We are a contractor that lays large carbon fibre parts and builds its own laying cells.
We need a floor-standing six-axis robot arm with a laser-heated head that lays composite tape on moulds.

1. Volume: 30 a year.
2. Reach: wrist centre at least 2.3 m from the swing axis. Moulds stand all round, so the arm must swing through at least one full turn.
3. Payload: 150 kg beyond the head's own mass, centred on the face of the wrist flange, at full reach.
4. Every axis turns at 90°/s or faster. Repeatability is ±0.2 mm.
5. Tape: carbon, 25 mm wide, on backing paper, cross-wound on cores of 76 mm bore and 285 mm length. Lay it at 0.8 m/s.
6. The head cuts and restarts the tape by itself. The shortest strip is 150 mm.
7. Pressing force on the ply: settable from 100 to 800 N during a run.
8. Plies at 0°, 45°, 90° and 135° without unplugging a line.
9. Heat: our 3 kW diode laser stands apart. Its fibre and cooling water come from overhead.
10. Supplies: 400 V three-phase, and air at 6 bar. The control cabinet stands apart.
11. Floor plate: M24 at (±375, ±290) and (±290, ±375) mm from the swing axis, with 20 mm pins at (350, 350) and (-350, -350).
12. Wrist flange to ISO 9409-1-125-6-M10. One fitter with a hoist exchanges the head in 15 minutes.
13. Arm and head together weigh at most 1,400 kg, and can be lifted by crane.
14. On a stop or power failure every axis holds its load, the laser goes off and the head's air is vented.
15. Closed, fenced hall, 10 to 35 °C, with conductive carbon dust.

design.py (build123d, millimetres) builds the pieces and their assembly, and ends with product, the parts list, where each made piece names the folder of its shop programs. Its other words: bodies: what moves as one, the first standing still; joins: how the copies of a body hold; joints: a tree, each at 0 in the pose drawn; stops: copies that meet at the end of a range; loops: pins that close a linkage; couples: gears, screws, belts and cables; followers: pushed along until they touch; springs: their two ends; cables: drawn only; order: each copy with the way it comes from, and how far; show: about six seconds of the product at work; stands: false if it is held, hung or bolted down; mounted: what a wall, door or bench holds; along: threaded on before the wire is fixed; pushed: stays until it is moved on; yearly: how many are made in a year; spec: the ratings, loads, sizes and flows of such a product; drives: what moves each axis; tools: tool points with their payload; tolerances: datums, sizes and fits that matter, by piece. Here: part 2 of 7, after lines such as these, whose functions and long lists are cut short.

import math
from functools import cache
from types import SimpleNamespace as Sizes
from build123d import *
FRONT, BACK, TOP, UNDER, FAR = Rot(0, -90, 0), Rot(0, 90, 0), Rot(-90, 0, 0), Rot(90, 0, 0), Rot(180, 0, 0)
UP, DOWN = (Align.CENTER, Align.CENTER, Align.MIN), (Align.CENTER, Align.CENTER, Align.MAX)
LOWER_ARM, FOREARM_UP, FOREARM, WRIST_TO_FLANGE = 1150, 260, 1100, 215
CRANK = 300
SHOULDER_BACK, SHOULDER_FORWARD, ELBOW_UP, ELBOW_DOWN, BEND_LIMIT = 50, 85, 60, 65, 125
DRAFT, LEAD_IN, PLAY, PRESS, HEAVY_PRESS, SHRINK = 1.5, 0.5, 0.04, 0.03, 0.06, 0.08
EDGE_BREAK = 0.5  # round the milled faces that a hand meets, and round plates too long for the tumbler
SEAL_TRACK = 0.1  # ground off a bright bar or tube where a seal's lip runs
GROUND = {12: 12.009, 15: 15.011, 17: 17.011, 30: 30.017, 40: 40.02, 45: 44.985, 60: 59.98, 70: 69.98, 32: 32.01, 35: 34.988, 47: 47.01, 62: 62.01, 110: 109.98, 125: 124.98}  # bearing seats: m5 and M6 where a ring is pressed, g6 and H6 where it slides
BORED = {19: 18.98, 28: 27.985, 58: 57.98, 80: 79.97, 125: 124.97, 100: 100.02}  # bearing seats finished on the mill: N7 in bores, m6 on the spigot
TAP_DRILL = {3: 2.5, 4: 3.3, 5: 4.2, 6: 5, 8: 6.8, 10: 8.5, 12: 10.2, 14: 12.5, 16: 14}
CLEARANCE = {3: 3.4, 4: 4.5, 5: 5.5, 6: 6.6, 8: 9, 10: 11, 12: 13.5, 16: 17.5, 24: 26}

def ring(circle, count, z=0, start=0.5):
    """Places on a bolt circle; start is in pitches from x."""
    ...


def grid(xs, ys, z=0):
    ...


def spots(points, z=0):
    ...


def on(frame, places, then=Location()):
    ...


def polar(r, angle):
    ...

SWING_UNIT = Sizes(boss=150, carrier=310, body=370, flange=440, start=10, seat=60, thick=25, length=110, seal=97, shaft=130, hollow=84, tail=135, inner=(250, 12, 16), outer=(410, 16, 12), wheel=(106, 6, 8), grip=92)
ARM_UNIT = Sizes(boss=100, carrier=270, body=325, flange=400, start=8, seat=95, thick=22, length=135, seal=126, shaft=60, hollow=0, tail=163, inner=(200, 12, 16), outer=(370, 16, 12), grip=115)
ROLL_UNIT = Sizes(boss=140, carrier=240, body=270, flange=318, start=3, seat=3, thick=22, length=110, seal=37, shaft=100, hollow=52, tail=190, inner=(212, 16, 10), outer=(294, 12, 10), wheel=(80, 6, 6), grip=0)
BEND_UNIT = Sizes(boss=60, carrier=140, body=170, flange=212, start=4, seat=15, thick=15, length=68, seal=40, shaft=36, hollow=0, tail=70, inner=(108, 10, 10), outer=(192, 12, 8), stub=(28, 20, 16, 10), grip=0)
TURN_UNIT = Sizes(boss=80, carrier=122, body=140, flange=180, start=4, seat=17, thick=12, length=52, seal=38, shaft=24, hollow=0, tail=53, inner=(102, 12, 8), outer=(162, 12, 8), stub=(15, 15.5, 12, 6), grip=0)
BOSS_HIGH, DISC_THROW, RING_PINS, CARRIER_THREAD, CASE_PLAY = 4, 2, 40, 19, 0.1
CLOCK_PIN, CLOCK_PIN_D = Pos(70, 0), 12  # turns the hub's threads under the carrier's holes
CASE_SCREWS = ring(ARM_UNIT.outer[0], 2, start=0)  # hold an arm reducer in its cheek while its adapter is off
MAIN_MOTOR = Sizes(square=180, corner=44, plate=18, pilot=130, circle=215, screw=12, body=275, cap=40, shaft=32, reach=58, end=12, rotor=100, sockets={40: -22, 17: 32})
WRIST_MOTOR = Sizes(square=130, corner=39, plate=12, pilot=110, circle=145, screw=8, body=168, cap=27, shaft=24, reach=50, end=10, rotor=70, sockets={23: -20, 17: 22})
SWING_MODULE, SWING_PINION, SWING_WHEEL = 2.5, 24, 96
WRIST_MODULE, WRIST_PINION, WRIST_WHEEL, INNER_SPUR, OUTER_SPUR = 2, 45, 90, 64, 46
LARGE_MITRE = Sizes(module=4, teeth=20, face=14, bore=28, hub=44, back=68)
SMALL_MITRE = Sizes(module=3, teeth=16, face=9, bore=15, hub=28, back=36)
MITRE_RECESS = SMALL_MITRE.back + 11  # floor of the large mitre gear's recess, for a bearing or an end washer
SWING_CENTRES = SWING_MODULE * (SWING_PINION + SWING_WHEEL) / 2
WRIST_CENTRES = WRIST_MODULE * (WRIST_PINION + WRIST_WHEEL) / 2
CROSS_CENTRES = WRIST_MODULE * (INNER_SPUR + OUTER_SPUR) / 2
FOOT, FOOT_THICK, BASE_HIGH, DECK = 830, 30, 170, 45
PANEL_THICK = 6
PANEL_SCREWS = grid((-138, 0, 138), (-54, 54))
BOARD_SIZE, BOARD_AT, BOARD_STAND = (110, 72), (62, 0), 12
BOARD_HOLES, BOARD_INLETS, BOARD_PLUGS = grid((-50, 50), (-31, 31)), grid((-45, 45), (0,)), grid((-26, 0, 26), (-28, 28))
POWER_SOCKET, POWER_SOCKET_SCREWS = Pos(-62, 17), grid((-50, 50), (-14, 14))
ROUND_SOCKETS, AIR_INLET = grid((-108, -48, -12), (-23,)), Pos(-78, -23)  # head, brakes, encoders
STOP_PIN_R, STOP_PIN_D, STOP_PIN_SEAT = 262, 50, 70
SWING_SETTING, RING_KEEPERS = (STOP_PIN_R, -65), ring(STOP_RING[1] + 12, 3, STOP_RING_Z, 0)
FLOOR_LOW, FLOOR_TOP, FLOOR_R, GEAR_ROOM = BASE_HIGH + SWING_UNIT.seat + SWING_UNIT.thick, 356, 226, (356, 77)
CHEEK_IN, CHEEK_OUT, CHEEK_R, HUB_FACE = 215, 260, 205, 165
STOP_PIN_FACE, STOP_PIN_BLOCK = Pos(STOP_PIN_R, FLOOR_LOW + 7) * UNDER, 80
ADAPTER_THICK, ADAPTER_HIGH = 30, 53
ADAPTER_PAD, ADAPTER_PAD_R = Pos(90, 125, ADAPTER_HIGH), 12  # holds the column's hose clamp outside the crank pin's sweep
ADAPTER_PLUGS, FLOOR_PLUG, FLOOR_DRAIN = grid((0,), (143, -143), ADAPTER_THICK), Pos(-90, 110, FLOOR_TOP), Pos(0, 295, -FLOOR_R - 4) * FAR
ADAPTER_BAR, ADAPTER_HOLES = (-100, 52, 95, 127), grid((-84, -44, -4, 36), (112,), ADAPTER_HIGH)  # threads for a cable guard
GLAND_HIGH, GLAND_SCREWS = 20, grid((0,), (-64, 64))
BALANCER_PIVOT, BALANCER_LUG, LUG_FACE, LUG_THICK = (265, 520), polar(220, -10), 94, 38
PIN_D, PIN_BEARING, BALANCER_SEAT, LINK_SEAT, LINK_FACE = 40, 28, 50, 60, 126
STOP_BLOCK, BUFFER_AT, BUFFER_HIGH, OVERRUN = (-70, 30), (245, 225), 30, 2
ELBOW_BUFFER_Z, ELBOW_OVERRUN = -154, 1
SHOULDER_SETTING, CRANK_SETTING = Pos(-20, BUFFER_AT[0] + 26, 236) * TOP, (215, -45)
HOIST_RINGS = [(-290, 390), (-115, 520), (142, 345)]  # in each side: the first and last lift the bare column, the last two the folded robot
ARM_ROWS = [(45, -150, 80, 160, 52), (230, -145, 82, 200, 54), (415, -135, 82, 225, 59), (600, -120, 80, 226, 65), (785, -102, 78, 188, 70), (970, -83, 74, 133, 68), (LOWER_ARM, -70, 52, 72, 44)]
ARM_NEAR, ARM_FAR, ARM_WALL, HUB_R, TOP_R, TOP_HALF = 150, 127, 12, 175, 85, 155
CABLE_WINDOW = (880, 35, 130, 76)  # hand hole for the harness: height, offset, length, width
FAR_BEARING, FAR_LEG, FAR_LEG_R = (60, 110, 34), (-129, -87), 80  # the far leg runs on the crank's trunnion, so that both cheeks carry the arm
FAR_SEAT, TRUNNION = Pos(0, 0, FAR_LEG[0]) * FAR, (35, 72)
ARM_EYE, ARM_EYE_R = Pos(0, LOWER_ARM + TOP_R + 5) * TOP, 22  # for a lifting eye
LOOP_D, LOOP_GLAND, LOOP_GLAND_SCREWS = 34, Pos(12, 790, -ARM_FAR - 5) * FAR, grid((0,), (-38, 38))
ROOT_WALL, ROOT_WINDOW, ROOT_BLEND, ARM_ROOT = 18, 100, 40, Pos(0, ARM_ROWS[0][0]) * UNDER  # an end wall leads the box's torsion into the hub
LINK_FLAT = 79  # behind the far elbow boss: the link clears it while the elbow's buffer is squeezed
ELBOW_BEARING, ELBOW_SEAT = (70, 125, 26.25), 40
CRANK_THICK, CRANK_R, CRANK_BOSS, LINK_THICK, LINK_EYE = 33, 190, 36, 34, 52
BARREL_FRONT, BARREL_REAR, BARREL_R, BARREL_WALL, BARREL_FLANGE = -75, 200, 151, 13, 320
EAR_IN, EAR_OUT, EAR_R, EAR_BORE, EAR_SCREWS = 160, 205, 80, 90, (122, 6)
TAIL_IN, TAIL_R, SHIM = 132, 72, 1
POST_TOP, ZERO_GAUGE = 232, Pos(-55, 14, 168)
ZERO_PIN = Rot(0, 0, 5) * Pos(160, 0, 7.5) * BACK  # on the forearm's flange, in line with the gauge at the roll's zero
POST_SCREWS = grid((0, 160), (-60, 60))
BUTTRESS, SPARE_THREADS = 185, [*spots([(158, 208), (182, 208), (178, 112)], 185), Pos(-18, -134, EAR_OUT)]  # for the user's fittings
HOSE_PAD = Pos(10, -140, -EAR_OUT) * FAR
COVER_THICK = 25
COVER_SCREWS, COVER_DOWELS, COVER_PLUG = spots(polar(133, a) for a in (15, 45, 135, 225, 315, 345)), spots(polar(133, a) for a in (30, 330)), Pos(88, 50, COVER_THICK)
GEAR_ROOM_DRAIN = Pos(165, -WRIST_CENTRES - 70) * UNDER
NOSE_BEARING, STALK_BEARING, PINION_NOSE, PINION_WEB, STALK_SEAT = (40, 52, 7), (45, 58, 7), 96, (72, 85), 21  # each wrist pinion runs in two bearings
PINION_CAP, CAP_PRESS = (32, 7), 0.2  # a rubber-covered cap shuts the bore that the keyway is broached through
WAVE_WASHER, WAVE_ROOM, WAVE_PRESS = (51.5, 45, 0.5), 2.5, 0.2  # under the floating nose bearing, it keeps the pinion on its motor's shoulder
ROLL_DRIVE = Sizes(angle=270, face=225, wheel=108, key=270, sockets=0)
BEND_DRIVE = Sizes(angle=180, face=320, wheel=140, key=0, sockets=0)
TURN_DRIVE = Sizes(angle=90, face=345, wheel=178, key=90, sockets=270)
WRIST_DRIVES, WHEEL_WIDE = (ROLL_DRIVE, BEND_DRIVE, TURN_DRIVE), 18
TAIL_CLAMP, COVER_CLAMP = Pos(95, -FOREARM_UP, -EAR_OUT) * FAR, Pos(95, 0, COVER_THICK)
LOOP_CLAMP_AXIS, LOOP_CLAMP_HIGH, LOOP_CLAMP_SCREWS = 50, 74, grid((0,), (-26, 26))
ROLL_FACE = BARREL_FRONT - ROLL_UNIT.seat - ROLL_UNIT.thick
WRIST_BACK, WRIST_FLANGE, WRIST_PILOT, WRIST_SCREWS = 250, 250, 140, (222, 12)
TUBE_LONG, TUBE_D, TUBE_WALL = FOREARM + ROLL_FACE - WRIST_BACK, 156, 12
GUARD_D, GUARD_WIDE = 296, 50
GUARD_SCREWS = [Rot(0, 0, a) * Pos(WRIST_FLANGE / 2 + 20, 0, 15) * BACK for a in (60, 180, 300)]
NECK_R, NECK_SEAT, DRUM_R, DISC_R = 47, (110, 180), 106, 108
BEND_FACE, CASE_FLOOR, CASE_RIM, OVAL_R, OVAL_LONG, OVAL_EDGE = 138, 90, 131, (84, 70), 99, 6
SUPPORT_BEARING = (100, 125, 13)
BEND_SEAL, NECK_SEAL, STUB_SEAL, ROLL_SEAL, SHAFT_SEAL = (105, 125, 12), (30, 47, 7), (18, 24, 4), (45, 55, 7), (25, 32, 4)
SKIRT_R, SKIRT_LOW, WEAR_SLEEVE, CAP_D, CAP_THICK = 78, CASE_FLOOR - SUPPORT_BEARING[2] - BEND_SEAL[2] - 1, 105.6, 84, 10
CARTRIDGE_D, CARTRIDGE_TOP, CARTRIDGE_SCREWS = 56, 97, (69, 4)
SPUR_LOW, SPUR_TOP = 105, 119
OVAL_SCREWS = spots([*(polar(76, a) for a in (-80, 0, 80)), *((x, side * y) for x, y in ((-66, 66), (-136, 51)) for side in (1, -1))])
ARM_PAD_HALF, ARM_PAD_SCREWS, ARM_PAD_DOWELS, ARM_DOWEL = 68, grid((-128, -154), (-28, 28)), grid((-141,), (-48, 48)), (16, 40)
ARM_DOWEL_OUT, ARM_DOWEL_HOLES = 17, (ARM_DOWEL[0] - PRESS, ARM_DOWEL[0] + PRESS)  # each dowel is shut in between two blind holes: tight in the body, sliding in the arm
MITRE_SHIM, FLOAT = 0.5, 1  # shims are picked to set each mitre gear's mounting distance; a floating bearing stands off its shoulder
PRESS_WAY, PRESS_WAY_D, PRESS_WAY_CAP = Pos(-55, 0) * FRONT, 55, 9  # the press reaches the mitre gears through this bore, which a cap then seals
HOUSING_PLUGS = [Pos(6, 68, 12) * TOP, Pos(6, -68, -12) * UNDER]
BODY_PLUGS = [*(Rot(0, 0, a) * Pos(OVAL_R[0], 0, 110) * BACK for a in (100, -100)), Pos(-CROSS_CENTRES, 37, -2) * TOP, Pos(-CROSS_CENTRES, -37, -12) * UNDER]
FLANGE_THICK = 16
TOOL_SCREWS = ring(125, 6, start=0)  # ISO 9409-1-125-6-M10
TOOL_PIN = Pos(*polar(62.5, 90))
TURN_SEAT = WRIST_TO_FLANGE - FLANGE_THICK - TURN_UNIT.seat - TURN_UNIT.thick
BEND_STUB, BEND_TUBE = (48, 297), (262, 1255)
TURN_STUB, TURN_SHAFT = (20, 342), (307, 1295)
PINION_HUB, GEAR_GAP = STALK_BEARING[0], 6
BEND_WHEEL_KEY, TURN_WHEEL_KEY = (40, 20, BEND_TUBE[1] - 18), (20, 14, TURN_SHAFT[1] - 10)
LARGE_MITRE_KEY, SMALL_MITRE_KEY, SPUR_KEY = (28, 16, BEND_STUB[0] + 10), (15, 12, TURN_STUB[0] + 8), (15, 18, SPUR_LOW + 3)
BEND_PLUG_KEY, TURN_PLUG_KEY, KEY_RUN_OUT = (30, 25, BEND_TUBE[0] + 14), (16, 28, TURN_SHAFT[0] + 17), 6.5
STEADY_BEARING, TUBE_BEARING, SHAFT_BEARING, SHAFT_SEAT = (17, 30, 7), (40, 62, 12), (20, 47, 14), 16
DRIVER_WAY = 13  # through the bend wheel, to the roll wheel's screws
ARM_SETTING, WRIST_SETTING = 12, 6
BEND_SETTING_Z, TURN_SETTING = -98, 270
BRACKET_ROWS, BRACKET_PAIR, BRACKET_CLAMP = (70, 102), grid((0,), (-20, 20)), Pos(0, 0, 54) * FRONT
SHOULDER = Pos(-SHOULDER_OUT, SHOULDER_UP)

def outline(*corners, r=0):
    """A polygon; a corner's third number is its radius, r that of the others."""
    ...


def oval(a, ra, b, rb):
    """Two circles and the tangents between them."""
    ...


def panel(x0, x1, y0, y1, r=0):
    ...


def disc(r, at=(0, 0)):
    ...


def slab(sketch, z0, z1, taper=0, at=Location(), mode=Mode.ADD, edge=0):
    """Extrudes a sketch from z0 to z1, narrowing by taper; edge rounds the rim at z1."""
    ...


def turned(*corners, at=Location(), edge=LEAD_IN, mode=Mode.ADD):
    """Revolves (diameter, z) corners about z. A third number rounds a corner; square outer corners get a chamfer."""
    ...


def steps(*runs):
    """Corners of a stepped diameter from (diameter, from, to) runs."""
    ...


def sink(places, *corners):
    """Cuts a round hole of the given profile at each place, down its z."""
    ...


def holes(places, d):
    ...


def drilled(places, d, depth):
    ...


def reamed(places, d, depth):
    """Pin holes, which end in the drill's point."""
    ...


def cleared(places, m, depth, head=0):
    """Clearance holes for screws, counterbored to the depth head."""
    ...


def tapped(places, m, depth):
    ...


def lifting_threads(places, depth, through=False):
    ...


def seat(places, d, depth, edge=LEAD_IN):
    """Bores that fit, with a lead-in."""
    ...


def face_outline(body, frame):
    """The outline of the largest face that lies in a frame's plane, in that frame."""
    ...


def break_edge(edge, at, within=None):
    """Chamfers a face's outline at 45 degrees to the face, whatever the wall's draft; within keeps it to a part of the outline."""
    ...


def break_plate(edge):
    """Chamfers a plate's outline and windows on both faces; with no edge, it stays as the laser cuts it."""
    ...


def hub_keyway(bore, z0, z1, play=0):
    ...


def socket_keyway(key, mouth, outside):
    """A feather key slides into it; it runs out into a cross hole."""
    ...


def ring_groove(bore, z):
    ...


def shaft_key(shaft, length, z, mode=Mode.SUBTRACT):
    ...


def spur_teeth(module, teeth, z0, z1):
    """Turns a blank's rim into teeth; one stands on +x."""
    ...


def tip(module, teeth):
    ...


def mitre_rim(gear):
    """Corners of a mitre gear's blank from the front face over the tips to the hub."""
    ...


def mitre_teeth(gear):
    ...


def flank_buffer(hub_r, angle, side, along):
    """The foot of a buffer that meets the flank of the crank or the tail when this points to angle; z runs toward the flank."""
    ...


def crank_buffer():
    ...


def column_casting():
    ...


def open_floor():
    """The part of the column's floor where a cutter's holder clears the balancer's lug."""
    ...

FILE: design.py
def make_column():
    with BuildPart() as column:
        add(column_casting())
        for face, within in ((Pos(0, FLOOR_LOW) * UNDER, None), (TOP * Pos(0, 0, FLOOR_TOP), open_floor())):
            break_edge(face_outline(column_casting(), face), face, within)
        for side in (Location(), FAR):
            face = SHOULDER * side * Pos(0, 0, CHEEK_OUT)
            break_edge(face_outline(column_casting(), face), face)
            seat([face], ARM_UNIT.body, CHEEK_OUT - CHEEK_IN, 1)
            tapped(on(face, outer_screws(ARM_UNIT)), 12, 26)
            tapped(on(face, CASE_SCREWS), 8, 20)
        seat([Pos(0, FLOOR_LOW) * UNDER], SWING_UNIT.body, 27, 1)
        cleared(on(TOP, outer_screws(SWING_UNIT, FLOOR_TOP)), 12, FLOOR_TOP - FLOOR_LOW, 23)
        motor = TOP * Pos(SWING_CENTRES, 0, FLOOR_TOP)
        seat([motor], MAIN_MOTOR.pilot, 5)
        drilled([motor], 72, 65)
        tapped(on(motor, motor_screws(MAIN_MOTOR)), 12, 16)
        seat([TOP * Pos(0, 0, FLOOR_TOP)], 100, 11)
        drilled([TOP * Pos(0, 0, FLOOR_TOP)], 86, 30)
        drilled([TOP * FLOOR_PLUG], 14, 30)
        sink([FLOOR_DRAIN], *steps((14, 0, -14), (TAP_DRILL[14], -14, -56)))
        tapped(on(TOP * Pos(0, 0, FLOOR_TOP), GLAND_SCREWS), 8, 14)
        seat([Pos(*BALANCER_PIVOT, LUG_FACE) * FAR], BALANCER_SEAT, LUG_THICK)
        seat([STOP_PIN_FACE], STOP_PIN_D, STOP_PIN_SEAT)
        tapped([crank_buffer()], 10, 22)
        reamed([TOP * Pos(*SWING_SETTING, FLOOR_TOP), SHOULDER * Pos(*CRANK_SETTING, -CHEEK_OUT) * FAR], ARM_SETTING, 50)
        reamed([SHOULDER * SHOULDER_SETTING], ARM_SETTING, 72)
        lifting_threads([place * side * Pos(0, 0, CHEEK_OUT - 5) for place in spots(HOIST_RINGS) for side in (Location(), FAR)], 26)
    return column.part


@cache
def arm_skin(wall=0):
    """The lower arm's box with its keel, less a wall; the link passes behind the far half."""
    sections = []
    for y, front, crease, keel, back in ARM_ROWS[:-1] if wall else ARM_ROWS:
        front, keel, back, near, far = front + wall, keel - wall, back - wall, ARM_NEAR - wall, wall - ARM_FAR
        corners = [(front, 0), (front + 4, far, 32 - wall), (back - 3, far, 22 - wall), (back, wall - 27, 8 + wall), (keel - 1, wall - 25, 14 - wall), (keel, 0),
                   (keel - 4, near - 36, 22 - wall), (crease - wall / 4, near, 22 - wall), (front + 4, near, 32 - wall)]
        sections.append((Plane.XZ.offset(-y) * outline(*corners)).face().outer_wire())
    return Solid.make_loft(sections)


def cable_window(grown=0):
    y, z, long, wide = CABLE_WINDOW
    return panel(-z - wide / 2 - grown, -z + wide / 2 + grown, y - long / 2 - grown, y + long / 2 + grown, 30)


@cache
def lower_arm_casting():
    with BuildPart() as arm:
        add(arm_skin())
        root, leg = ARM_ROWS[0][0], HUB_FACE - 50
        add((Pos(0, -1) * arm_skin(ARM_WALL)).split(Plane.XZ.offset(-root - ROOT_WALL), Keep.BOTTOM), mode=Mode.SUBTRACT)
        drilled([ARM_ROOT], ROOT_WINDOW, ROOT_WALL)
        for x0, x1 in ((-145, -60), (60, 135)):
            slab(outline((leg + 5, root + 5), (leg - ROOT_BLEND - 1, root + 5), (leg - ROOT_BLEND - 1, root), (leg, root, ROOT_BLEND), (leg, root - ROOT_BLEND - 1), (leg + 5, root - ROOT_BLEND - 1)), -x1, -x0, at=FRONT)
        slab(panel(-58, 44, ARM_ROWS[-2][0] - 20, LOWER_ARM - TOP_R + 5, 15), ARM_WALL + 4 - ARM_FAR, ARM_NEAR - ARM_WALL - 4, mode=Mode.SUBTRACT)
        slab(outline((0, ARM_ROWS[-2][0] - 20), (118, ARM_ROWS[-2][0] - 20), (70, LOWER_ARM - 45), (0, LOWER_ARM - 45)), -ARM_WALL, 105, mode=Mode.SUBTRACT)
        slab(cable_window(), 100, 260, at=BACK, mode=Mode.SUBTRACT)
        slab(panel(-32, 32, -54, 54, 20), -24, 0, DRAFT, at=LOOP_GLAND)
        slab(oval((0, 0), FAR_LEG_R + 4, (-45, 90), 66), FAR_LEG[0] + 22, FAR_LEG[0], DRAFT)
        slab(disc(FAR_LEG_R), FAR_LEG[0] + 22, FAR_LEG[1], DRAFT)
        drilled([FAR_SEAT], FAR_BEARING[1] - 12, FAR_LEG[1] - FAR_LEG[0])
        slab(disc(HUB_R), leg, HUB_FACE, DRAFT)
        slab(oval(polar(185, -10), 52, BALANCER_LUG, 44), LUG_FACE, LUG_FACE + LUG_THICK, DRAFT)
        boss = disc(TOP_R + 2, (0, LOWER_ARM))
        slab(boss, 0, TOP_HALF, DRAFT)
        slab(boss - panel(LINK_FLAT, 2 * TOP_R, LOWER_ARM - TOP_R, LOWER_ARM + TOP_R), 0, -TOP_HALF, DRAFT)
        drilled([Pos(0, LOWER_ARM, TOP_HALF)], ELBOW_BEARING[1] - 12, 2 * TOP_HALF)
        slab(disc(ARM_EYE_R), -46, 0, at=ARM_EYE)
        drilled([Pos(0, 0, HUB_FACE)], ARM_UNIT.boss - 10, HUB_FACE - LUG_FACE)
        slab(panel(*STOP_BLOCK, BUFFER_AT[0] - 26, BUFFER_AT[0] + 26, 3), ARM_NEAR - 5, BUFFER_AT[1] + 28)
        slab(panel(-105, 65, 140, 300, 20), ARM_NEAR - 5, ARM_NEAR - 28, 20)  # backs the stop block
        slab(oval((-85, 335), 9, (25, 445), 9), ARM_NEAR - 5, ARM_NEAR + 4, 25)  # rib
        slab(oval((-40, 341), 7, (30, 341), 7), ARM_NEAR - 5, ARM_NEAR + 3, 25)  # rib
        for foot in buffer_places()[2:]:
            slab(panel(-28, -ELBOW_BUFFER_Z - ARM_FAR + 10, -28, 28, 3), -45, 0, at=foot)
        slab(panel(-45, 40, 880, 1030, 25), ARM_NEAR - 5, ARM_NEAR + 3, 25)  # pad
    return arm.part


def buffer_places():
    """Both ends of the shoulder's range, then of the elbow's."""
    return [Pos(STOP_BLOCK[0], *BUFFER_AT) * FRONT, Pos(STOP_BLOCK[1], *BUFFER_AT) * BACK,
            flank_buffer(CRANK_R, ELBOW_DOWN + ELBOW_OVERRUN, 1, 190), Pos(0, LOWER_ARM) * flank_buffer(TAIL_R, -ELBOW_UP - ELBOW_OVERRUN, -1, 170)]


def make_lower_arm():
    with BuildPart() as arm:
        add(lower_arm_casting())
        seat([Pos(0, 0, HUB_FACE)], ARM_UNIT.boss, 8)
        tapped(inner_screws(ARM_UNIT, HUB_FACE), 16, 30)
        seat([Pos(0, LOWER_ARM) * side * Pos(0, 0, TOP_HALF) for side in (Location(), FAR)], GROUND[ELBOW_BEARING[1]], ELBOW_SEAT, 1)
        seat([FAR_SEAT], GROUND[FAR_BEARING[1]], FAR_BEARING[2] + 1, 1)
        seat([Pos(*BALANCER_LUG, LUG_FACE) * FAR], BALANCER_SEAT, LUG_THICK)
        tapped(buffer_places(), 10, 22)
        tapped(on(ARM_ROOT, GLAND_SCREWS), 8, 13)
        tapped(grid((-56, 4), (BUFFER_AT[0] - 15,), BUFFER_AT[1] + 28), 8, 14)  # for a switch cam
        drilled([LOOP_GLAND], LOOP_D + 10, 24)
        tapped(on(LOOP_GLAND, LOOP_GLAND_SCREWS), 8, 13)
        tapped([ARM_EYE], 16, 29)
        reamed([CLOCK_PIN * Pos(0, 0, HUB_FACE)], CLOCK_PIN_D, 8)
        reamed([SHOULDER_SETTING], ARM_SETTING, 52)
    return arm.part


@cache
def crank_outline():
    return oval((0, 0), CRANK_R, (CRANK, 0), LINK_EYE)


def crank_casting():
    with BuildPart() as crank:
        slab(crank_outline(), 0, CRANK_THICK, DRAFT, edge=4)
        slab(disc(LINK_EYE, (CRANK, 0)), 0, -CRANK_BOSS, DRAFT, edge=4)
        slab(disc(FAR_BEARING[0] / 2 + 5), CRANK_THICK, TRUNNION[1], DRAFT)
    return crank.part


def make_crank():
    with BuildPart() as crank:
        add(crank_casting())
        seat([FAR], ARM_UNIT.boss, 8)
        d, (root, end) = GROUND[FAR_BEARING[0]], TRUNNION
        turned((d, root), (d + 20, root), (d + 20, end), (d - 2, end), (d, end - 1), edge=0, mode=Mode.SUBTRACT)
        drilled(on(FAR, inner_screws(ARM_UNIT)), 16, CRANK_THICK)
        seat([Pos(CRANK, 0, -CRANK_BOSS) * FAR], LINK_SEAT, CRANK_BOSS + CRANK_THICK)
        reamed([CLOCK_PIN * FAR, Pos(*CRANK_SETTING) * FAR], CLOCK_PIN_D, 15)
        tapped([Rot(0, 0, 80) * Pos(CRANK_R, 0, CRANK_THICK / 2) * BACK], 16, 28)  # for a lifting eye
    return crank.part


@cache
def link_casting():
    with BuildPart() as link:
        with BuildSketch(mode=Mode.PRIVATE) as shape:
            Rectangle(LOWER_ARM, 66, align=(Align.MIN, Align.CENTER))
            with Locations((0, 0), (LOWER_ARM, 0)):
                Circle(LINK_EYE)
            fillet(shape.vertices().filter_by(lambda corner: abs(corner.Y) > 1), 80)
        slab(shape.sketch, 0, LINK_THICK, DRAFT)
        slab(oval((110, 0), 19, (LOWER_ARM - 110, 0), 19), LINK_THICK, LINK_THICK - 10, 20, mode=Mode.SUBTRACT, edge=4)
    return link.part


def make_link():
    with BuildPart() as link:
        add(link_casting())
        eyes = grid((0, LOWER_ARM), (0,), LINK_THICK)
        seat(eyes, BORED[80], (LINK_THICK + PIN_BEARING) / 2)
        drilled(eyes, 72, LINK_THICK)
    return link.part


def lobe_radius(drive):
    return 85 if drive is BEND_DRIVE else 70


@cache
def elbow_casting():
    elbow = (0, -FOREARM_UP)
    with BuildPart() as fork:
        rows = [(0, EAR_R + 7, -20, 74), (100, EAR_R + 4, -28, 70), (EAR_IN, EAR_R + 2, -62, 64), (EAR_OUT, EAR_R, -130, 52)]
        loft([Pos(0, 0, z) * oval(elbow, r, (6, y), shoulder) for z, r, y, shoulder in rows], ruled=True)
        mirror(about=Plane.XY)
        slab(panel(-EAR_IN, EAR_IN, -500, 97 - FOREARM_UP, 12), -120, 120, at=BACK, mode=Mode.SUBTRACT)
        slab(oval(elbow, TAIL_R, (CRANK, -FOREARM_UP), LINK_EYE), -TAIL_IN, -EAR_OUT, DRAFT)  # the tail
        slab(outline((55, -20), (120, -20, 40), (185, -165, 60), (270, -220), (55, -220)), -TAIL_IN, -EAR_IN - 12, DRAFT)  # ties the tail to the barrel
        slab(oval((145, -FOREARM_UP), 34, (CRANK - 80, -FOREARM_UP), 29), -EAR_OUT, -EAR_IN, 5, mode=Mode.SUBTRACT, edge=6)
        drilled([Pos(*elbow)], 2 * 97, EAR_IN)
        drilled([Pos(CRANK, -FOREARM_UP)], LINK_SEAT - 10, EAR_OUT)
        drilled([Pos(*elbow, EAR_OUT)], EAR_BORE - 10, 2 * EAR_OUT)
        for side in (1, -1):
            slab(outline((0, -170), (side * EAR_IN, -170), (side * 178, -150, 10), (side * 178, -100, 20), (side * 150, -25, 10), (0, -25)), -40, 52, at=BACK, mode=Mode.SUBTRACT)
    with BuildPart() as housing:
        turned((0, BARREL_FRONT), (BARREL_FLANGE, BARREL_FRONT), (BARREL_FLANGE, BARREL_FRONT + 32, 5), (2 * BARREL_R, BARREL_FRONT + 44, 10), (2 * BARREL_R, BARREL_REAR), (0, BARREL_REAR), at=BACK, edge=0)
        add(fork.part)
        for drive in WRIST_DRIVES:
            d, nose = 2 * lobe_radius(drive), 10 if drive is BEND_DRIVE else 62
            turned((0, nose), (30, nose), (d, 104, 45), (d, BARREL_REAR), (0, BARREL_REAR), at=BACK * Pos(*polar(WRIST_CENTRES, drive.angle)) * Rot(0, 0, drive.angle + 180), edge=0)
        wide = lobe_radius(BEND_DRIVE) + 2
        slab(outline((60, -50), (104, -wide, 45), (BARREL_REAR - 1, -wide), (BARREL_REAR - 1, wide), (104, wide, 45), (60, 50)), 100, WRIST_CENTRES, DRAFT)  # lets the lobe draw
        for side in (1, -1):
            slab(panel(-45, 50, 100, POST_TOP - 3, 8), 0, side * 88, DRAFT, edge=5)
            slab(outline((40, 70), (196, 70), (196, POST_TOP - 3, 8), (130, POST_TOP - 3, 10)), 0, side * 108, DRAFT, edge=5)
            slab(outline((95, 122), (178, 122), (178, 210), (144, 210), r=12), side * 109, side * 78, 4, mode=Mode.SUBTRACT)
        slab(outline((160, 50), (195, 50), (195, 226, 8), (143, 226, 8), (143, 194, 8), (160, 178, 20)), 75, BUTTRESS, DRAFT, edge=3)
        for post in POST_SCREWS:
            slab(post * disc(17), POST_TOP - 12, POST_TOP, at=TOP)
        slab(panel(-73, -20, -8, 36, 9), 120, ZERO_GAUGE.position.Z, 5, edge=3)  # pad of the roll axis' zero mark
        drilled([Pos(BARREL_FRONT, 0) * BACK], ROLL_UNIT.flange + 12, 20)
        room = 2 * (BARREL_R - BARREL_WALL)
        turned((0, BARREL_FRONT), (ROLL_UNIT.body - 10, BARREL_FRONT), (ROLL_UNIT.body - 10, BARREL_FRONT + 28), (room, BARREL_FRONT + 36), (room, BARREL_REAR - 45, 10), (230, BARREL_REAR - 28), (230, BARREL_REAR), (0, BARREL_REAR),
               at=BACK, edge=0, mode=Mode.SUBTRACT)
        slab(outline((-30, 100), (-30, 200, 8), (34, 200, 8), (34, 100)), -72, 72, mode=Mode.SUBTRACT)
        slab(outline((80, 100), (135, 200, 8), (172, 200, 8), (172, 100)), -64, 64, mode=Mode.SUBTRACT)
        for drive in WRIST_DRIVES:
            line, floor = BACK * Pos(*polar(WRIST_CENTRES, drive.angle)) * Rot(0, 0, drive.angle + 180), PINION_NOSE + NOSE_BEARING[2]
            sink([line], (106, BARREL_REAR), (106, floor))
            if drive is BEND_DRIVE:
                sink([line], (84, PINION_WEB[1]), (30, 42))
            turned((0, PINION_WEB[1]), PINION_WEB, (PINION_WEB[0], floor), (0, floor), at=line, edge=0)
    return housing.part


def elbow_rims():
    """Front, rear, near ear and far ear: frame, outline, and the part of it that is a square edge."""
    front, rear = Pos(BARREL_FRONT, 0) * FRONT, Pos(BARREL_REAR, 0) * BACK
    near, far = (Pos(0, -FOREARM_UP) * side * Pos(0, 0, EAR_OUT) for side in (Location(), Rot(0, 180, 0)))
    half = FOREARM_UP / 2  # half way between the two axes, flange and ears run into the fork
    flange, ears = panel(-BARREL_FLANGE, BARREL_FLANGE, -half, BARREL_FLANGE), panel(-2 * CRANK, CRANK, -half, half)
    return [(front, disc(BARREL_FLANGE / 2).wire(), flange), *((face, face_outline(elbow_casting(), face), within) for face, within in ((rear, None), (near, ears), (far, ears)))]


def make_elbow_housing():
    with BuildPart() as housing:
        add(elbow_casting())
        for face, edge, within in elbow_rims():
            break_edge(edge, face, within)
        front, rear = Pos(BARREL_FRONT, 0) * FRONT, Pos(BARREL_REAR, 0) * BACK
        seat([front], ROLL_UNIT.body, 36, 1)
        tapped(on(front, outer_screws(ROLL_UNIT)), 10, 22)
        tapped(on(rear, COVER_SCREWS), 10, 22)
        seat(on(rear, COVER_DOWELS), 8, 14)
        noses = [BACK * Pos(*polar(WRIST_CENTRES, drive.angle), PINION_NOSE) for drive in WRIST_DRIVES]
        seat(on(Location(), noses, Pos(0, 0, NOSE_BEARING[2])), NOSE_BEARING[1] + PLAY / 2, NOSE_BEARING[2] + WAVE_ROOM)
        drilled([GEAR_ROOM_DRAIN], 14, 20)
        for side in (Location(), FAR):
            ear = Pos(0, -FOREARM_UP) * side * Pos(0, 0, EAR_OUT)
            seat([ear], EAR_BORE, EAR_OUT - EAR_IN)
            tapped(on(ear, ring(*EAR_SCREWS)), 10, 25)
        seat([Pos(CRANK, -FOREARM_UP, -EAR_OUT) * FAR], LINK_SEAT, EAR_OUT - TAIL_IN)
        tapped(on(Pos(0, POST_TOP) * TOP, POST_SCREWS), 10, 22)
        tapped([*on(HOSE_PAD, BRACKET_PAIR), ZERO_GAUGE, *SPARE_THREADS], 8, 16)
        tapped(on(TAIL_CLAMP, LOOP_CLAMP_SCREWS), 6, 15)
    return housing.part


@cache
def gear_cover_casting():
    with BuildPart() as cover:
        with BuildSketch(mode=Mode.PRIVATE) as shape:
            Circle(BARREL_R)
            with Locations(polar(WRIST_CENTRES, BEND_DRIVE.angle)):
                Circle(lobe_radius(BEND_DRIVE))
            RectangleRounded(144, 2 * (WRIST_CENTRES + 72), 24)
        slab(shape.sketch, 0, COVER_THICK, DRAFT)
        near, top = (polar(WRIST_CENTRES, drive.angle) for drive in (BEND_DRIVE, TURN_DRIVE))
        slab(Pos(*near) * panel(-70, 70, -70, 70, 38), COVER_THICK, BEND_DRIVE.face - BARREL_REAR, DRAFT)
        slab(Pos(*top) * panel(-70, 70, -70, 70, 24), COVER_THICK, TURN_DRIVE.face - BARREL_REAR, DRAFT)
        for centre, drive in ((near, BEND_DRIVE), (top, TURN_DRIVE)):
            slab(disc(55, centre), 0, drive.face - BARREL_REAR - COVER_THICK, 3, mode=Mode.SUBTRACT, edge=8)
    return cover.part


def wrist_motor_place(drive):
    """On the gear cover."""
    return Pos(*polar(WRIST_CENTRES, drive.angle), drive.face - BARREL_REAR)


def make_gear_cover():
    with BuildPart() as cover:
        add(gear_cover_casting())
        motors = [wrist_motor_place(drive) for drive in WRIST_DRIVES]
        seat(motors, WRIST_MOTOR.pilot, 5)
        seat(on(Pos(0, 0, -5), motors), 62, STALK_SEAT - STALK_BEARING[2] - 5)
        seat(on(Pos(0, 0, STALK_BEARING[2] - STALK_SEAT), motors), BORED[STALK_BEARING[1]], STALK_BEARING[2])
        drilled(motors, 54, COVER_THICK)
        tapped([screw for motor in motors for screw in on(motor, motor_screws(WRIST_MOTOR))], 8, 16)
        cleared(on(Pos(0, 0, COVER_THICK), COVER_SCREWS), 10, COVER_THICK, 4)
        drilled([COVER_PLUG], 14, COVER_THICK)
        seat(on(Location(), COVER_DOWELS, FAR), 8, 12)
        drilled([FAR], 40, 12)
        tapped(on(COVER_CLAMP, LOOP_CLAMP_SCREWS), 6, 15)
    return cover.part


@cache
def forearm_casting():
    bore, end = TUBE_D - 2 * TUBE_WALL, TUBE_LONG
    with BuildPart() as forearm:
        turned((bore, 0), (320, 0), (320, 14, 4), (252, 22, 4), (242, 30, 4), (188, 34, 10), (TUBE_D, 56, 40), (TUBE_D, end - 56, 40), (186, end - 36, 10), (WRIST_FLANGE, end - 30, 3), (WRIST_FLANGE, end), (bore, end), edge=0)
    return forearm.part


def make_forearm():
    with BuildPart() as forearm:
        add(forearm_casting())
        seat([FAR], ROLL_UNIT.boss, 8)
        seat([Pos(0, 0, TUBE_LONG)], WRIST_PILOT, 8)
        cleared(inner_screws(ROLL_UNIT, 36), 10, 36, 11)
        tapped(ring(*WRIST_SCREWS, TUBE_LONG), 10, 23)
        reamed([ZERO_PIN], 8, 15)
    return forearm.part


@cache
def wrist_housing_casting():
    drum = BEND_FACE - BEND_UNIT.seat - BEND_UNIT.thick
    with BuildPart() as housing:
        turned((0, 36), (2 * NECK_R + 18, 36), (2 * NECK_R, 76, 80), (2 * NECK_R, 165, 60), (196, WRIST_BACK - 27, 15), (WRIST_FLANGE, WRIST_BACK - 22, 3), (WRIST_FLANGE, WRIST_BACK), (0, WRIST_BACK), at=BACK, edge=0)
        turned((0, -60), (136, -60), (136, 52, 10), (104, SKIRT_LOW - 3), (0, SKIRT_LOW - 3), at=Pos(6, 0) * Rot(0, 0, 180), edge=0)
        turned((0, -drum), (2 * DRUM_R, -drum), (2 * DRUM_R, -60, 8), (110, -50), (110, CASE_FLOOR - SUPPORT_BEARING[2]), (0, CASE_FLOOR - SUPPORT_BEARING[2]), at=Rot(0, 0, 180), edge=0)
        for side in (1, -1):
            slab(panel(45, 96, -66, -20, 6), 0, side * 36, DRAFT, at=UNDER, edge=5)  # ties the neck to the reducer's drum
        turned((0, -drum), (100, -drum), (100, 47, 8), (0, 47), at=Pos(-2, 0) * Rot(0, 0, 180), edge=0, mode=Mode.SUBTRACT)
        turned((0, 0), (92, 0), (92, 40, 6), (76, 49, 6), (0, 49), at=BACK, edge=0, mode=Mode.SUBTRACT)  # the room hugs the mitre gear, and leaves the neck a solid root
        slab(disc(PRESS_WAY_D / 2 + 6), -2, -PRESS_WAY_CAP - 1, at=PRESS_WAY, edge=2)  # a boss inside the wall seats the sealing cap all round
        drilled([Pos(0, 0, -drum) * FAR], BEND_UNIT.body - 8, BEND_UNIT.length - BEND_UNIT.seat - BEND_UNIT.thick - 3)
        turned((0, 20), (48, 20), (48, NECK_SEAT[1] + 3), (86, NECK_SEAT[1] + 3), (122, WRIST_BACK - 35, 10), (122, WRIST_BACK), (0, WRIST_BACK), at=BACK, edge=0, mode=Mode.SUBTRACT)
    return housing.part


def make_wrist_housing():
    drum = Pos(0, 0, BEND_UNIT.seat + BEND_UNIT.thick - BEND_FACE) * FAR
    with BuildPart() as housing:
        add(wrist_housing_casting())
        turned((122, WRIST_BACK - 5, 0), (WRIST_PILOT - CASE_PLAY, WRIST_BACK - 5), (WRIST_PILOT - CASE_PLAY, WRIST_BACK + BOSS_HIGH), (122, WRIST_BACK + BOSS_HIGH, 0), at=BACK)
        turned((0, 70), (BORED[SUPPORT_BEARING[0]], 70), (BORED[SUPPORT_BEARING[0]], CASE_FLOOR), (0, CASE_FLOOR))
        land, shoulder = BEND_SEAL[0], CASE_FLOOR - SUPPORT_BEARING[2]
        turned((land, SKIRT_LOW - 1), (land + 10, SKIRT_LOW - 1), (land + 10, shoulder), (land - 1, shoulder), (land, shoulder - LEAD_IN), edge=0, mode=Mode.SUBTRACT)
        cleared(on(Pos(WRIST_BACK - 30, 0) * FRONT, ring(*WRIST_SCREWS)), 10, 30, 10)
        neck = Pos(NECK_SEAT[1], 0) * BACK
        drilled([neck * Pos(0, 0, 4)], CAP_D, 4)
        seat([neck], 55, NECK_SEAT[1] - NECK_SEAT[0])
        tapped(on(neck, ring(*CARTRIDGE_SCREWS)), 5, 11)
        seat([drum], BEND_UNIT.body, BEND_UNIT.length - BEND_UNIT.seat - BEND_UNIT.thick + 1, 1)
        tapped(on(drum, outer_screws(BEND_UNIT)), 8, 18)
        seat([Pos(0, 0, CASE_FLOOR)], CARTRIDGE_D, 50)
        tapped(ring(*CARTRIDGE_SCREWS, CASE_FLOOR), 5, 11)
        drilled([PRESS_WAY * Pos(0, 0, 8)], PRESS_WAY_D + 3, 8)
        seat([PRESS_WAY], PRESS_WAY_D, 14)
        drilled(HOUSING_PLUGS, 14, 24)
        reamed([Pos(-DRUM_R, 0, BEND_SETTING_Z) * FRONT], WRIST_SETTING, 10)
    return housing.part


def case_outline(less=0):
    return oval((0, 0), OVAL_R[0] - less, (-OVAL_LONG, 0), OVAL_R[1] - less)


def turn_setting(face, d):
    """The flange turn's setting hole, in the rim behind a face."""
    return face * Rot(0, 0, TURN_SETTING) * Pos(d / 2, 0, -FLANGE_THICK / 2) * BACK

@cache
def wrist_body_casting():
    low = CASE_FLOOR - SUPPORT_BEARING[2] + 1
    with BuildPart() as body:
        slab(disc(DISC_R), low, CASE_FLOOR + 4, DRAFT, edge=5)
        slab(case_outline(), low, CASE_RIM, DRAFT)
        slab(disc(SKIRT_R), low, SKIRT_LOW, DRAFT)  # holds the bend joint's seal
        turned((0, -38), (68, -38, 8), (72, 0), (72, low), (0, low), at=Pos(-CROSS_CENTRES, 0), edge=0)
        turned((0, 118), (64, 118), (84, 129, 8), (TURN_UNIT.flange - 2, 136, 8), (TURN_UNIT.flange - 2, TURN_SEAT), (0, TURN_SEAT), at=FRONT * Rot(0, 0, 90), edge=0)
        slab(panel(2 - TURN_SEAT, -114, -ARM_PAD_HALF, ARM_PAD_HALF, 10), -45, -BEND_FACE, DRAFT)
        slab(panel(-135, -100, -16, 16, 8), -45, 14 - BEND_FACE, mode=Mode.SUBTRACT)
        drilled([Pos(0, 0, CASE_RIM)], SUPPORT_BEARING[1] - 10, CASE_RIM - SKIRT_LOW)
        drilled([Pos(-CROSS_CENTRES, 0, CASE_RIM)], CARTRIDGE_D - 10, CASE_RIM + 26)
        sink([FRONT * Rot(0, 0, 90)], *steps((TURN_UNIT.body - 10, TURN_SEAT, TURN_SEAT - 21), (42, TURN_SEAT - 21, CROSS_CENTRES)))
    return body.part


def make_wrist_body():
    front = Pos(-TURN_SEAT, 0) * FRONT
    with BuildPart() as body:
        add(wrist_body_casting())
        for x, teeth in ((0, INNER_SPUR), (-CROSS_CENTRES, OUTER_SPUR)):
            drilled([Pos(x, 0, CASE_RIM)], tip(WRIST_MODULE, teeth) + GEAR_GAP, CASE_RIM - CASE_FLOOR)
        seat([Pos(0, 0, CASE_FLOOR)], BORED[SUPPORT_BEARING[1]], CASE_FLOOR - SKIRT_LOW)
        cross = Pos(-CROSS_CENTRES, 0, CASE_FLOOR)
        seat([cross], CARTRIDGE_D, CASE_FLOOR + 29)
        tapped(on(cross, ring(*CARTRIDGE_SCREWS)), 5, 11)
        tapped(on(Pos(0, 0, CASE_RIM), OVAL_SCREWS), 5, 14)
        seat([front], TURN_UNIT.body, TURN_UNIT.length - TURN_UNIT.seat - TURN_UNIT.thick + 1, 1)
        drilled([front], 54, TURN_SEAT - CROSS_CENTRES)
        tapped(on(front, outer_screws(TURN_UNIT)), 8, 20)
        tapped(on(Pos(0, 0, -BEND_FACE) * FAR, ARM_PAD_SCREWS), 10, 30)
        seat(on(Pos(0, 0, -BEND_FACE) * FAR, ARM_PAD_DOWELS), ARM_DOWEL_HOLES[0], ARM_DOWEL[1] - ARM_DOWEL_OUT + 1)
        drilled(BODY_PLUGS, 14, 17)
        reamed([front * Pos(BEND_SETTING_Z, 0)], WRIST_SETTING, 40)
        reamed([turn_setting(front, TURN_UNIT.flange - 2)], WRIST_SETTING, 10)
    return body.part


@cache
def motor_adapter_casting():
    with BuildPart() as adapter:
        slab(disc(CHEEK_R - 1), 0, ADAPTER_THICK, DRAFT, edge=4)
        slab(panel(-102, 102, -102, 102, 26), ADAPTER_THICK, ADAPTER_HIGH, 5, edge=4)
        slab(panel(*ADAPTER_BAR, 12), ADAPTER_THICK, ADAPTER_HIGH, 5, edge=4)
        x, y, top = ADAPTER_PAD.position
        slab(oval((x - 20, y), ADAPTER_PAD_R, (x + 20, y), ADAPTER_PAD_R), ADAPTER_THICK, top, 5)  # keeps the bracket's threads out of the grease
        slab(disc(ARM_UNIT.body / 2 - 4), 0, 20, 3, mode=Mode.SUBTRACT)
    return adapter.part


def make_motor_adapter():
    with BuildPart() as adapter:
        add(motor_adapter_casting())
        seat([FAR], ARM_UNIT.body, 19, 1)
        seat([Pos(0, 0, ADAPTER_HIGH)], MAIN_MOTOR.pilot, 5)
        seat([Pos(0, 0, ADAPTER_HIGH - 5)], 80, 12)
        drilled([Pos(0, 0, ADAPTER_HIGH)], 66, ADAPTER_HIGH)
        tapped(motor_screws(MAIN_MOTOR, ADAPTER_HIGH), 12, 20)
        cleared(outer_screws(ARM_UNIT, ADAPTER_THICK), 12, ADAPTER_THICK, 12)
        tapped(on(ADAPTER_PAD * Rot(0, 0, 90), BRACKET_PAIR), 8, 14)
        tapped(ADAPTER_HOLES, 8, 14)
        drilled(ADAPTER_PLUGS, 14, ADAPTER_THICK)
    return adapter.part


# ---------------------------------------------------------------- pins, gears and shafts


def pivot_pin(d, shank):
    end = -shank - PIN_BEARING + 0.5
    with BuildPart() as pin:
        turned((0, 5), *steps((d + 10, 5, 0), (d + SHRINK, 0, 1.5 - shank), (48, 1.5 - shank, -shank), (PIN_D, -shank, end)), (0, end))
        tapped([Pos(0, 0, end) * FAR], 12, 24)
    return pin.part


def make_short_pin():
    return pivot_pin(BALANCER_SEAT, LUG_THICK + 5)


def make_crank_pin():
    return pivot_pin(LINK_SEAT, HUB_FACE + CRANK_BOSS - LINK_FACE)


def make_long_pin():
    return pivot_pin(LINK_SEAT, EAR_OUT - LINK_FACE)


def make_pin_plate():
    with BuildPart() as plate:
        turned(*steps((48, 0, 5), (CLEARANCE[12], 5, 0)))
    return plate.part


def make_elbow_pin():
    shoulder = TOP_HALF - ELBOW_SEAT + ELBOW_BEARING[2] - EAR_OUT
    with BuildPart() as pin:
        turned((0, 18), *steps((150, 18, SHIM), (EAR_BORE - 2 * PLAY, SHIM, shoulder), (GROUND[ELBOW_BEARING[0]], shoulder, shoulder - 23), (40, shoulder - 23, -10)), (0, -10), edge=1)
        cleared(ring(*EAR_SCREWS, 18), 10, 18, 10.5)
        tapped([Pos(0, 0, 18)], 8, 16)
    return pin.part


def make_elbow_shim():  # under the pin's flange; its sheet is picked to preload the bearings
    with BuildPart() as shim:
        Cylinder(74, SHIM, align=UP)
        Hole(EAR_BORE / 2 + 0.3)
        holes(ring(*EAR_SCREWS), CLEARANCE[10])
    return shim.part


def make_elbow_cap():
    with BuildPart() as cap:
        turned((9, 18, 0), (151, 18), (151, 1), (159, 1), (159, 25, 4), (18, 25), (9, 20.5))
    return cap.part


def make_cable_tube():
    with BuildPart() as tube:
        top = FLOOR_TOP - BASE_HIGH + 6
        turned(*steps((80 + HEAVY_PRESS, -DECK, -8), (83, -8, 0), (80, 0, top), (68, top, -DECK)))
    return tube.part


def make_swing_wheel():
    with BuildPart() as wheel:
        turned(*steps((tip(SWING_MODULE, SWING_WHEEL), -5, 20), (SWING_UNIT.hollow, 20, 0), (SWING_UNIT.shaft, 0, -5)))
        cleared(ring(*SWING_UNIT.wheel[:2], 20), 8, 20, 9)
        spur_teeth(SWING_MODULE, SWING_WHEEL, -5, 20)
    return wheel.part


def make_swing_pinion():
    """z = 0 on the motor's face; a key drives it, and a screw in the shaft's end holds it on."""
    low, wide = -MAIN_MOTOR.reach - 1, 30
    with BuildPart() as pinion:
        turned(*steps((tip(SWING_MODULE, SWING_PINION), low, low + wide), (50, low + wide, -5), (MAIN_MOTOR.shaft, -5, low)))
        hub_keyway(MAIN_MOTOR.shaft, low, 0)
        spur_teeth(SWING_MODULE, SWING_PINION, low, low + wide)
    return pinion.part


def wrist_pinion(drive):
    """z = 0 on the motor's face. It runs in bearings of its own, and the motor's keyed shaft plugs into it."""
    nose, low, floor, end = PINION_NOSE - drive.face, drive.wheel - 1 - drive.face, -WRIST_MOTOR.reach - 1, -5
    shoulder, high = nose + NOSE_BEARING[2], low + WHEEL_WIDE + 2
    with BuildPart() as pinion:
        turned(*steps((GROUND[NOSE_BEARING[0]], nose, shoulder), (44, shoulder, low), (tip(WRIST_MODULE, WRIST_PINION), low, high), (GROUND[PINION_HUB], high, end)),
               (WRIST_MOTOR.shaft, end), (WRIST_MOTOR.shaft, floor, 0), *steps((PINION_CAP[0], floor, nose)))
        hub_keyway(WRIST_MOTOR.shaft, floor, 0)
        spur_teeth(WRIST_MODULE, WRIST_PINION, low, high)
    return pinion.part


def make_roll_pinion():
    return wrist_pinion(ROLL_DRIVE)


def make_bend_pinion():
    return wrist_pinion(BEND_DRIVE)


def make_turn_pinion():
    return wrist_pinion(TURN_DRIVE)


def make_roll_wheel():
    floor, seal = ROLL_FACE + ROLL_UNIT.tail - ROLL_DRIVE.wheel, -ROLL_SEAL[2] - 2
    with BuildPart() as wheel:
        turned(*steps((116, floor - 5, 0), (tip(WRIST_MODULE, WRIST_WHEEL), 0, WHEEL_WIDE), (GROUND[62], WHEEL_WIDE, 0), (ROLL_SEAL[1], 0, seal), (ROLL_UNIT.hollow, seal, floor), (ROLL_UNIT.shaft, floor, floor - 5)))
        ring_groove(TUBE_BEARING[1], TUBE_BEARING[2])
        cleared(ring(*ROLL_UNIT.wheel[:2], WHEEL_WIDE), 6, WHEEL_WIDE - floor, 12)
        spur_teeth(WRIST_MODULE, WRIST_WHEEL, 0, WHEEL_WIDE)
    return wheel.part


def make_bend_wheel():
    nose, ring_at = ROLL_DRIVE.wheel + TUBE_BEARING[2] - BEND_DRIVE.wheel, SHAFT_SEAT + SHAFT_BEARING[2]
    with BuildPart() as wheel:
        turned(*steps((50, nose, -12), (62, -12, 0), (tip(WRIST_MODULE, WRIST_WHEEL), 0, WHEEL_WIDE), (62, WHEEL_WIDE, ring_at + 5), (GROUND[47], ring_at + 5, SHAFT_SEAT), (40, SHAFT_SEAT, nose)))
        ring_groove(SHAFT_BEARING[1], ring_at)
        hub_keyway(40, nose, SHAFT_SEAT)
        drilled(ring(*ROLL_UNIT.wheel[:2], WHEEL_WIDE), DRIVER_WAY, WHEEL_WIDE)
        spur_teeth(WRIST_MODULE, WRIST_WHEEL, 0, WHEEL_WIDE)
    return wheel.part


def keyed_spur(teeth, bore, nose, low, wide):
    """A wheel from z = 0 to wide, whose hub bears on an inner ring at z = low."""
    with BuildPart() as wheel:
        turned(*steps((nose, low, low + 1), (nose + 8, low + 1, 0), (tip(WRIST_MODULE, teeth), 0, wide), (bore, wide, low)))
        hub_keyway(bore, low, wide)
        spur_teeth(WRIST_MODULE, teeth, 0, wide)
    return wheel.part


def make_turn_wheel():
    return keyed_spur(WRIST_WHEEL, 20, 29, BEND_DRIVE.wheel + SHAFT_SEAT + SHAFT_BEARING[2] - TURN_DRIVE.wheel, WHEEL_WIDE)


def make_inner_spur():
    return keyed_spur(INNER_SPUR, 15, 22, CARTRIDGE_TOP - SPUR_LOW, SPUR_TOP - SPUR_LOW)


def make_outer_spur():
    return keyed_spur(OUTER_SPUR, 15, 22, CARTRIDGE_TOP - SPUR_LOW, SPUR_TOP - SPUR_LOW)


def make_large_mitre_gear():  # the flanks are milled to their curve, not generated, and lapped in pairs when hard
    gear, rim, back = LARGE_MITRE, mitre_rim(LARGE_MITRE), LARGE_MITRE.back - MITRE_SHIM
    with BuildPart() as mitre:
        turned(*[(*corner, 0) for corner in rim], (gear.hub, back), *steps((gear.bore, back, MITRE_RECESS), (GROUND[35], MITRE_RECESS, rim[0][1])))
        hub_keyway(gear.bore, 0, gear.back)
        mitre_teeth(gear)
    return mitre.part


def make_small_mitre_gear():  # the flanks are milled to their curve, not generated, and lapped in pairs when hard
    gear, rim, back = SMALL_MITRE, mitre_rim(SMALL_MITRE), SMALL_MITRE.back - MITRE_SHIM
    with BuildPart() as mitre:
        turned(*[(*corner, 0) for corner in rim], (gear.hub, back - 1), *steps((22, back - 1, back), (gear.bore, back, rim[0][1])))
        hub_keyway(gear.bore, 0, gear.back)
        mitre_teeth(gear)
    return mitre.part


def make_bend_stub():
    (start, end), track, seal = BEND_STUB, NECK_SEAT[1] + CAP_THICK, BEND_STUB[1] - STUB_SEAL[2] - 1
    with BuildPart() as stub:
        turned(*steps((28 + PRESS, start, LARGE_MITRE.back), (GROUND[30], LARGE_MITRE.back, NECK_SEAT[0] + 13), (36, NECK_SEAT[0] + 13, NECK_SEAT[1] - 13), (GROUND[30], NECK_SEAT[1] - 13, track), (30 - PLAY, track + 3, end),
                      (STUB_SEAL[1], end, seal), (19, seal, start)))
        shaft_key(*LARGE_MITRE_KEY)
        shaft_key(*BEND_PLUG_KEY)
    return stub.part


def make_bend_tube():
    (start, end), shoulder, seal = BEND_TUBE, FOREARM + ROLL_DRIVE.wheel, BEND_TUBE[1] - SHAFT_SEAL[2] - 1
    with BuildPart() as tube:
        turned(*steps((45, start, shoulder - 12), (45 - SEAL_TRACK, shoulder - 12, shoulder), (GROUND[40], shoulder, end), (SHAFT_SEAL[1], end, seal), (27, seal, TURN_SHAFT[0] + FLOAT), (30, TURN_SHAFT[0] + FLOAT, start)))
        shaft_key(*BEND_WHEEL_KEY)
        socket_keyway(BEND_PLUG_KEY, start, 45)
    return tube.part


def make_turn_stub():
    (start, end), steady, track = TURN_STUB, BEND_STUB[1] + FLOAT, BEND_STUB[1] - 8
    with BuildPart() as stub:
        turned((0, start), *steps((GROUND[15], start, SMALL_MITRE.back + 11), (18, SMALL_MITRE.back + 11, track), (18 - SEAL_TRACK, track, steady), (GROUND[STEADY_BEARING[0]], steady, steady + STEADY_BEARING[2]),
                                  (16 - PLAY, steady + STEADY_BEARING[2], end)), (0, end))
        shaft_key(*SMALL_MITRE_KEY)
        shaft_key(*TURN_PLUG_KEY)
    return stub.part


def make_turn_shaft():
    (start, end), shoulder, floor = TURN_SHAFT, FOREARM + BEND_DRIVE.wheel + SHAFT_SEAT, TURN_STUB[1] + 6
    with BuildPart() as shaft:
        turned((0, floor), *steps((16, floor, start), (25, start, shoulder - 10), (25 - SEAL_TRACK, shoulder - 10, shoulder), (20, shoulder, end)), (0, end))
        tapped([Pos(0, 0, end)], 8, 16)
        shaft_key(*TURN_WHEEL_KEY)
        socket_keyway(TURN_PLUG_KEY, start, 25)
    return shaft.part


def make_cross_shaft():
    start, end, low, high = TURN_STUB[0], SPUR_TOP - 0.5, SMALL_MITRE.back + 9, CARTRIDGE_TOP - 9
    with BuildPart() as shaft:
        turned((0, start), *steps((GROUND[15], start, low), (19, low, high), (GROUND[15], high, CARTRIDGE_TOP), (15 - PLAY / 2, CARTRIDGE_TOP, end)), (0, end))
        tapped([Pos(0, 0, end)], 6, 12)
        shaft_key(*SMALL_MITRE_KEY)
        shaft_key(*SPUR_KEY)
    return shaft.part


def make_bearing_cartridge():
    low, top = SMALL_MITRE.back, CARTRIDGE_TOP
    with BuildPart() as cartridge:
        turned((48, low), (CARTRIDGE_D - PLAY, low + 6), (CARTRIDGE_D - PLAY, CASE_FLOOR), *steps((82, CASE_FLOOR, top), (GROUND[32], top, top - 9), (28, top - 9, low + 9), (GROUND[32], low + 9, low)))
        cleared(ring(*CARTRIDGE_SCREWS, top), 5, top - CASE_FLOOR)
    return cartridge.part


def make_bearing_cap():
    with BuildPart() as cap:
        turned(*steps((CAP_D - CASE_PLAY, 0, CAP_THICK), (NECK_SEAL[1], CAP_THICK, 0)))
        cleared(ring(*CARTRIDGE_SCREWS, CAP_THICK), 5, CAP_THICK)
    return cap.part


def wrist_arm_outline():
    return outline((76, -76, 72), (76, 76, 72), (2 - TURN_SEAT, ARM_PAD_HALF - 2), (2 - TURN_SEAT, 2 - ARM_PAD_HALF), r=16)


def make_wrist_arm():
    with BuildPart() as arm:
        slab(wrist_arm_outline(), 0, 24)
        break_plate(EDGE_BREAK)
        seat([FAR], BEND_UNIT.boss, 8)
        seat(on(FAR, ARM_PAD_DOWELS), ARM_DOWEL_HOLES[1], ARM_DOWEL_OUT + 1)
        cleared([*inner_screws(BEND_UNIT, 24), *on(Pos(0, 0, 24), ARM_PAD_SCREWS)], 10, 24, 10)
    return arm.part


def make_oval_cover():
    with BuildPart() as cover:
        slab(case_outline(1), 0, 11, edge=OVAL_EDGE)
        cleared(on(Pos(0, 0, 11), OVAL_SCREWS), 5, 11, 7)
    return cover.part


def make_guard_ring():
    with BuildPart() as guard:
        turned((WRIST_FLANGE + 1, 0), (GUARD_D, 0, 12), (GUARD_D, GUARD_WIDE, 12), (WRIST_FLANGE + 1, GUARD_WIDE))
        drilled(on(Location(), GUARD_SCREWS, Pos(0, 0, 3)), 8, 24)
    return guard.part


def make_tool_flange():  # ISO 9409-1-125-6-M10
    with BuildPart() as flange:
        turned(*steps((160, -FLANGE_THICK, 0), (80, 0, -FLANGE_THICK)), edge=1)
        drilled(TOOL_SCREWS, 10, FLANGE_THICK)
        seat([TOOL_PIN], 10, FLANGE_THICK)
        cleared(inner_screws(TURN_UNIT), 8, FLANGE_THICK, 8.5)
        reamed([turn_setting(Location(), 160)], WRIST_SETTING, 8)
    return flange.part


# ---------------------------------------------------------------- connector panel and hose package


def make_connector_panel():
    with BuildPart() as plate:
        slab(panel(-150, 150, -64, 64, 10), 0, PANEL_THICK)
        slab(POWER_SOCKET * panel(-43, 43, -14, 14, 3), 0, PANEL_THICK, mode=Mode.SUBTRACT)
        holes(PANEL_SCREWS, CLEARANCE[6])
        holes(on(POWER_SOCKET, POWER_SOCKET_SCREWS), 4)
        holes(on(Pos(*BOARD_AT), BOARD_HOLES), 3)
        holes([*ROUND_SOCKETS, AIR_INLET], 14)
    return plate.part


def make_encoder_board():
    with BuildPart() as board:
        Box(*BOARD_SIZE, 1.6, align=UP)
        holes(BOARD_HOLES, 3.2)
    return board.part
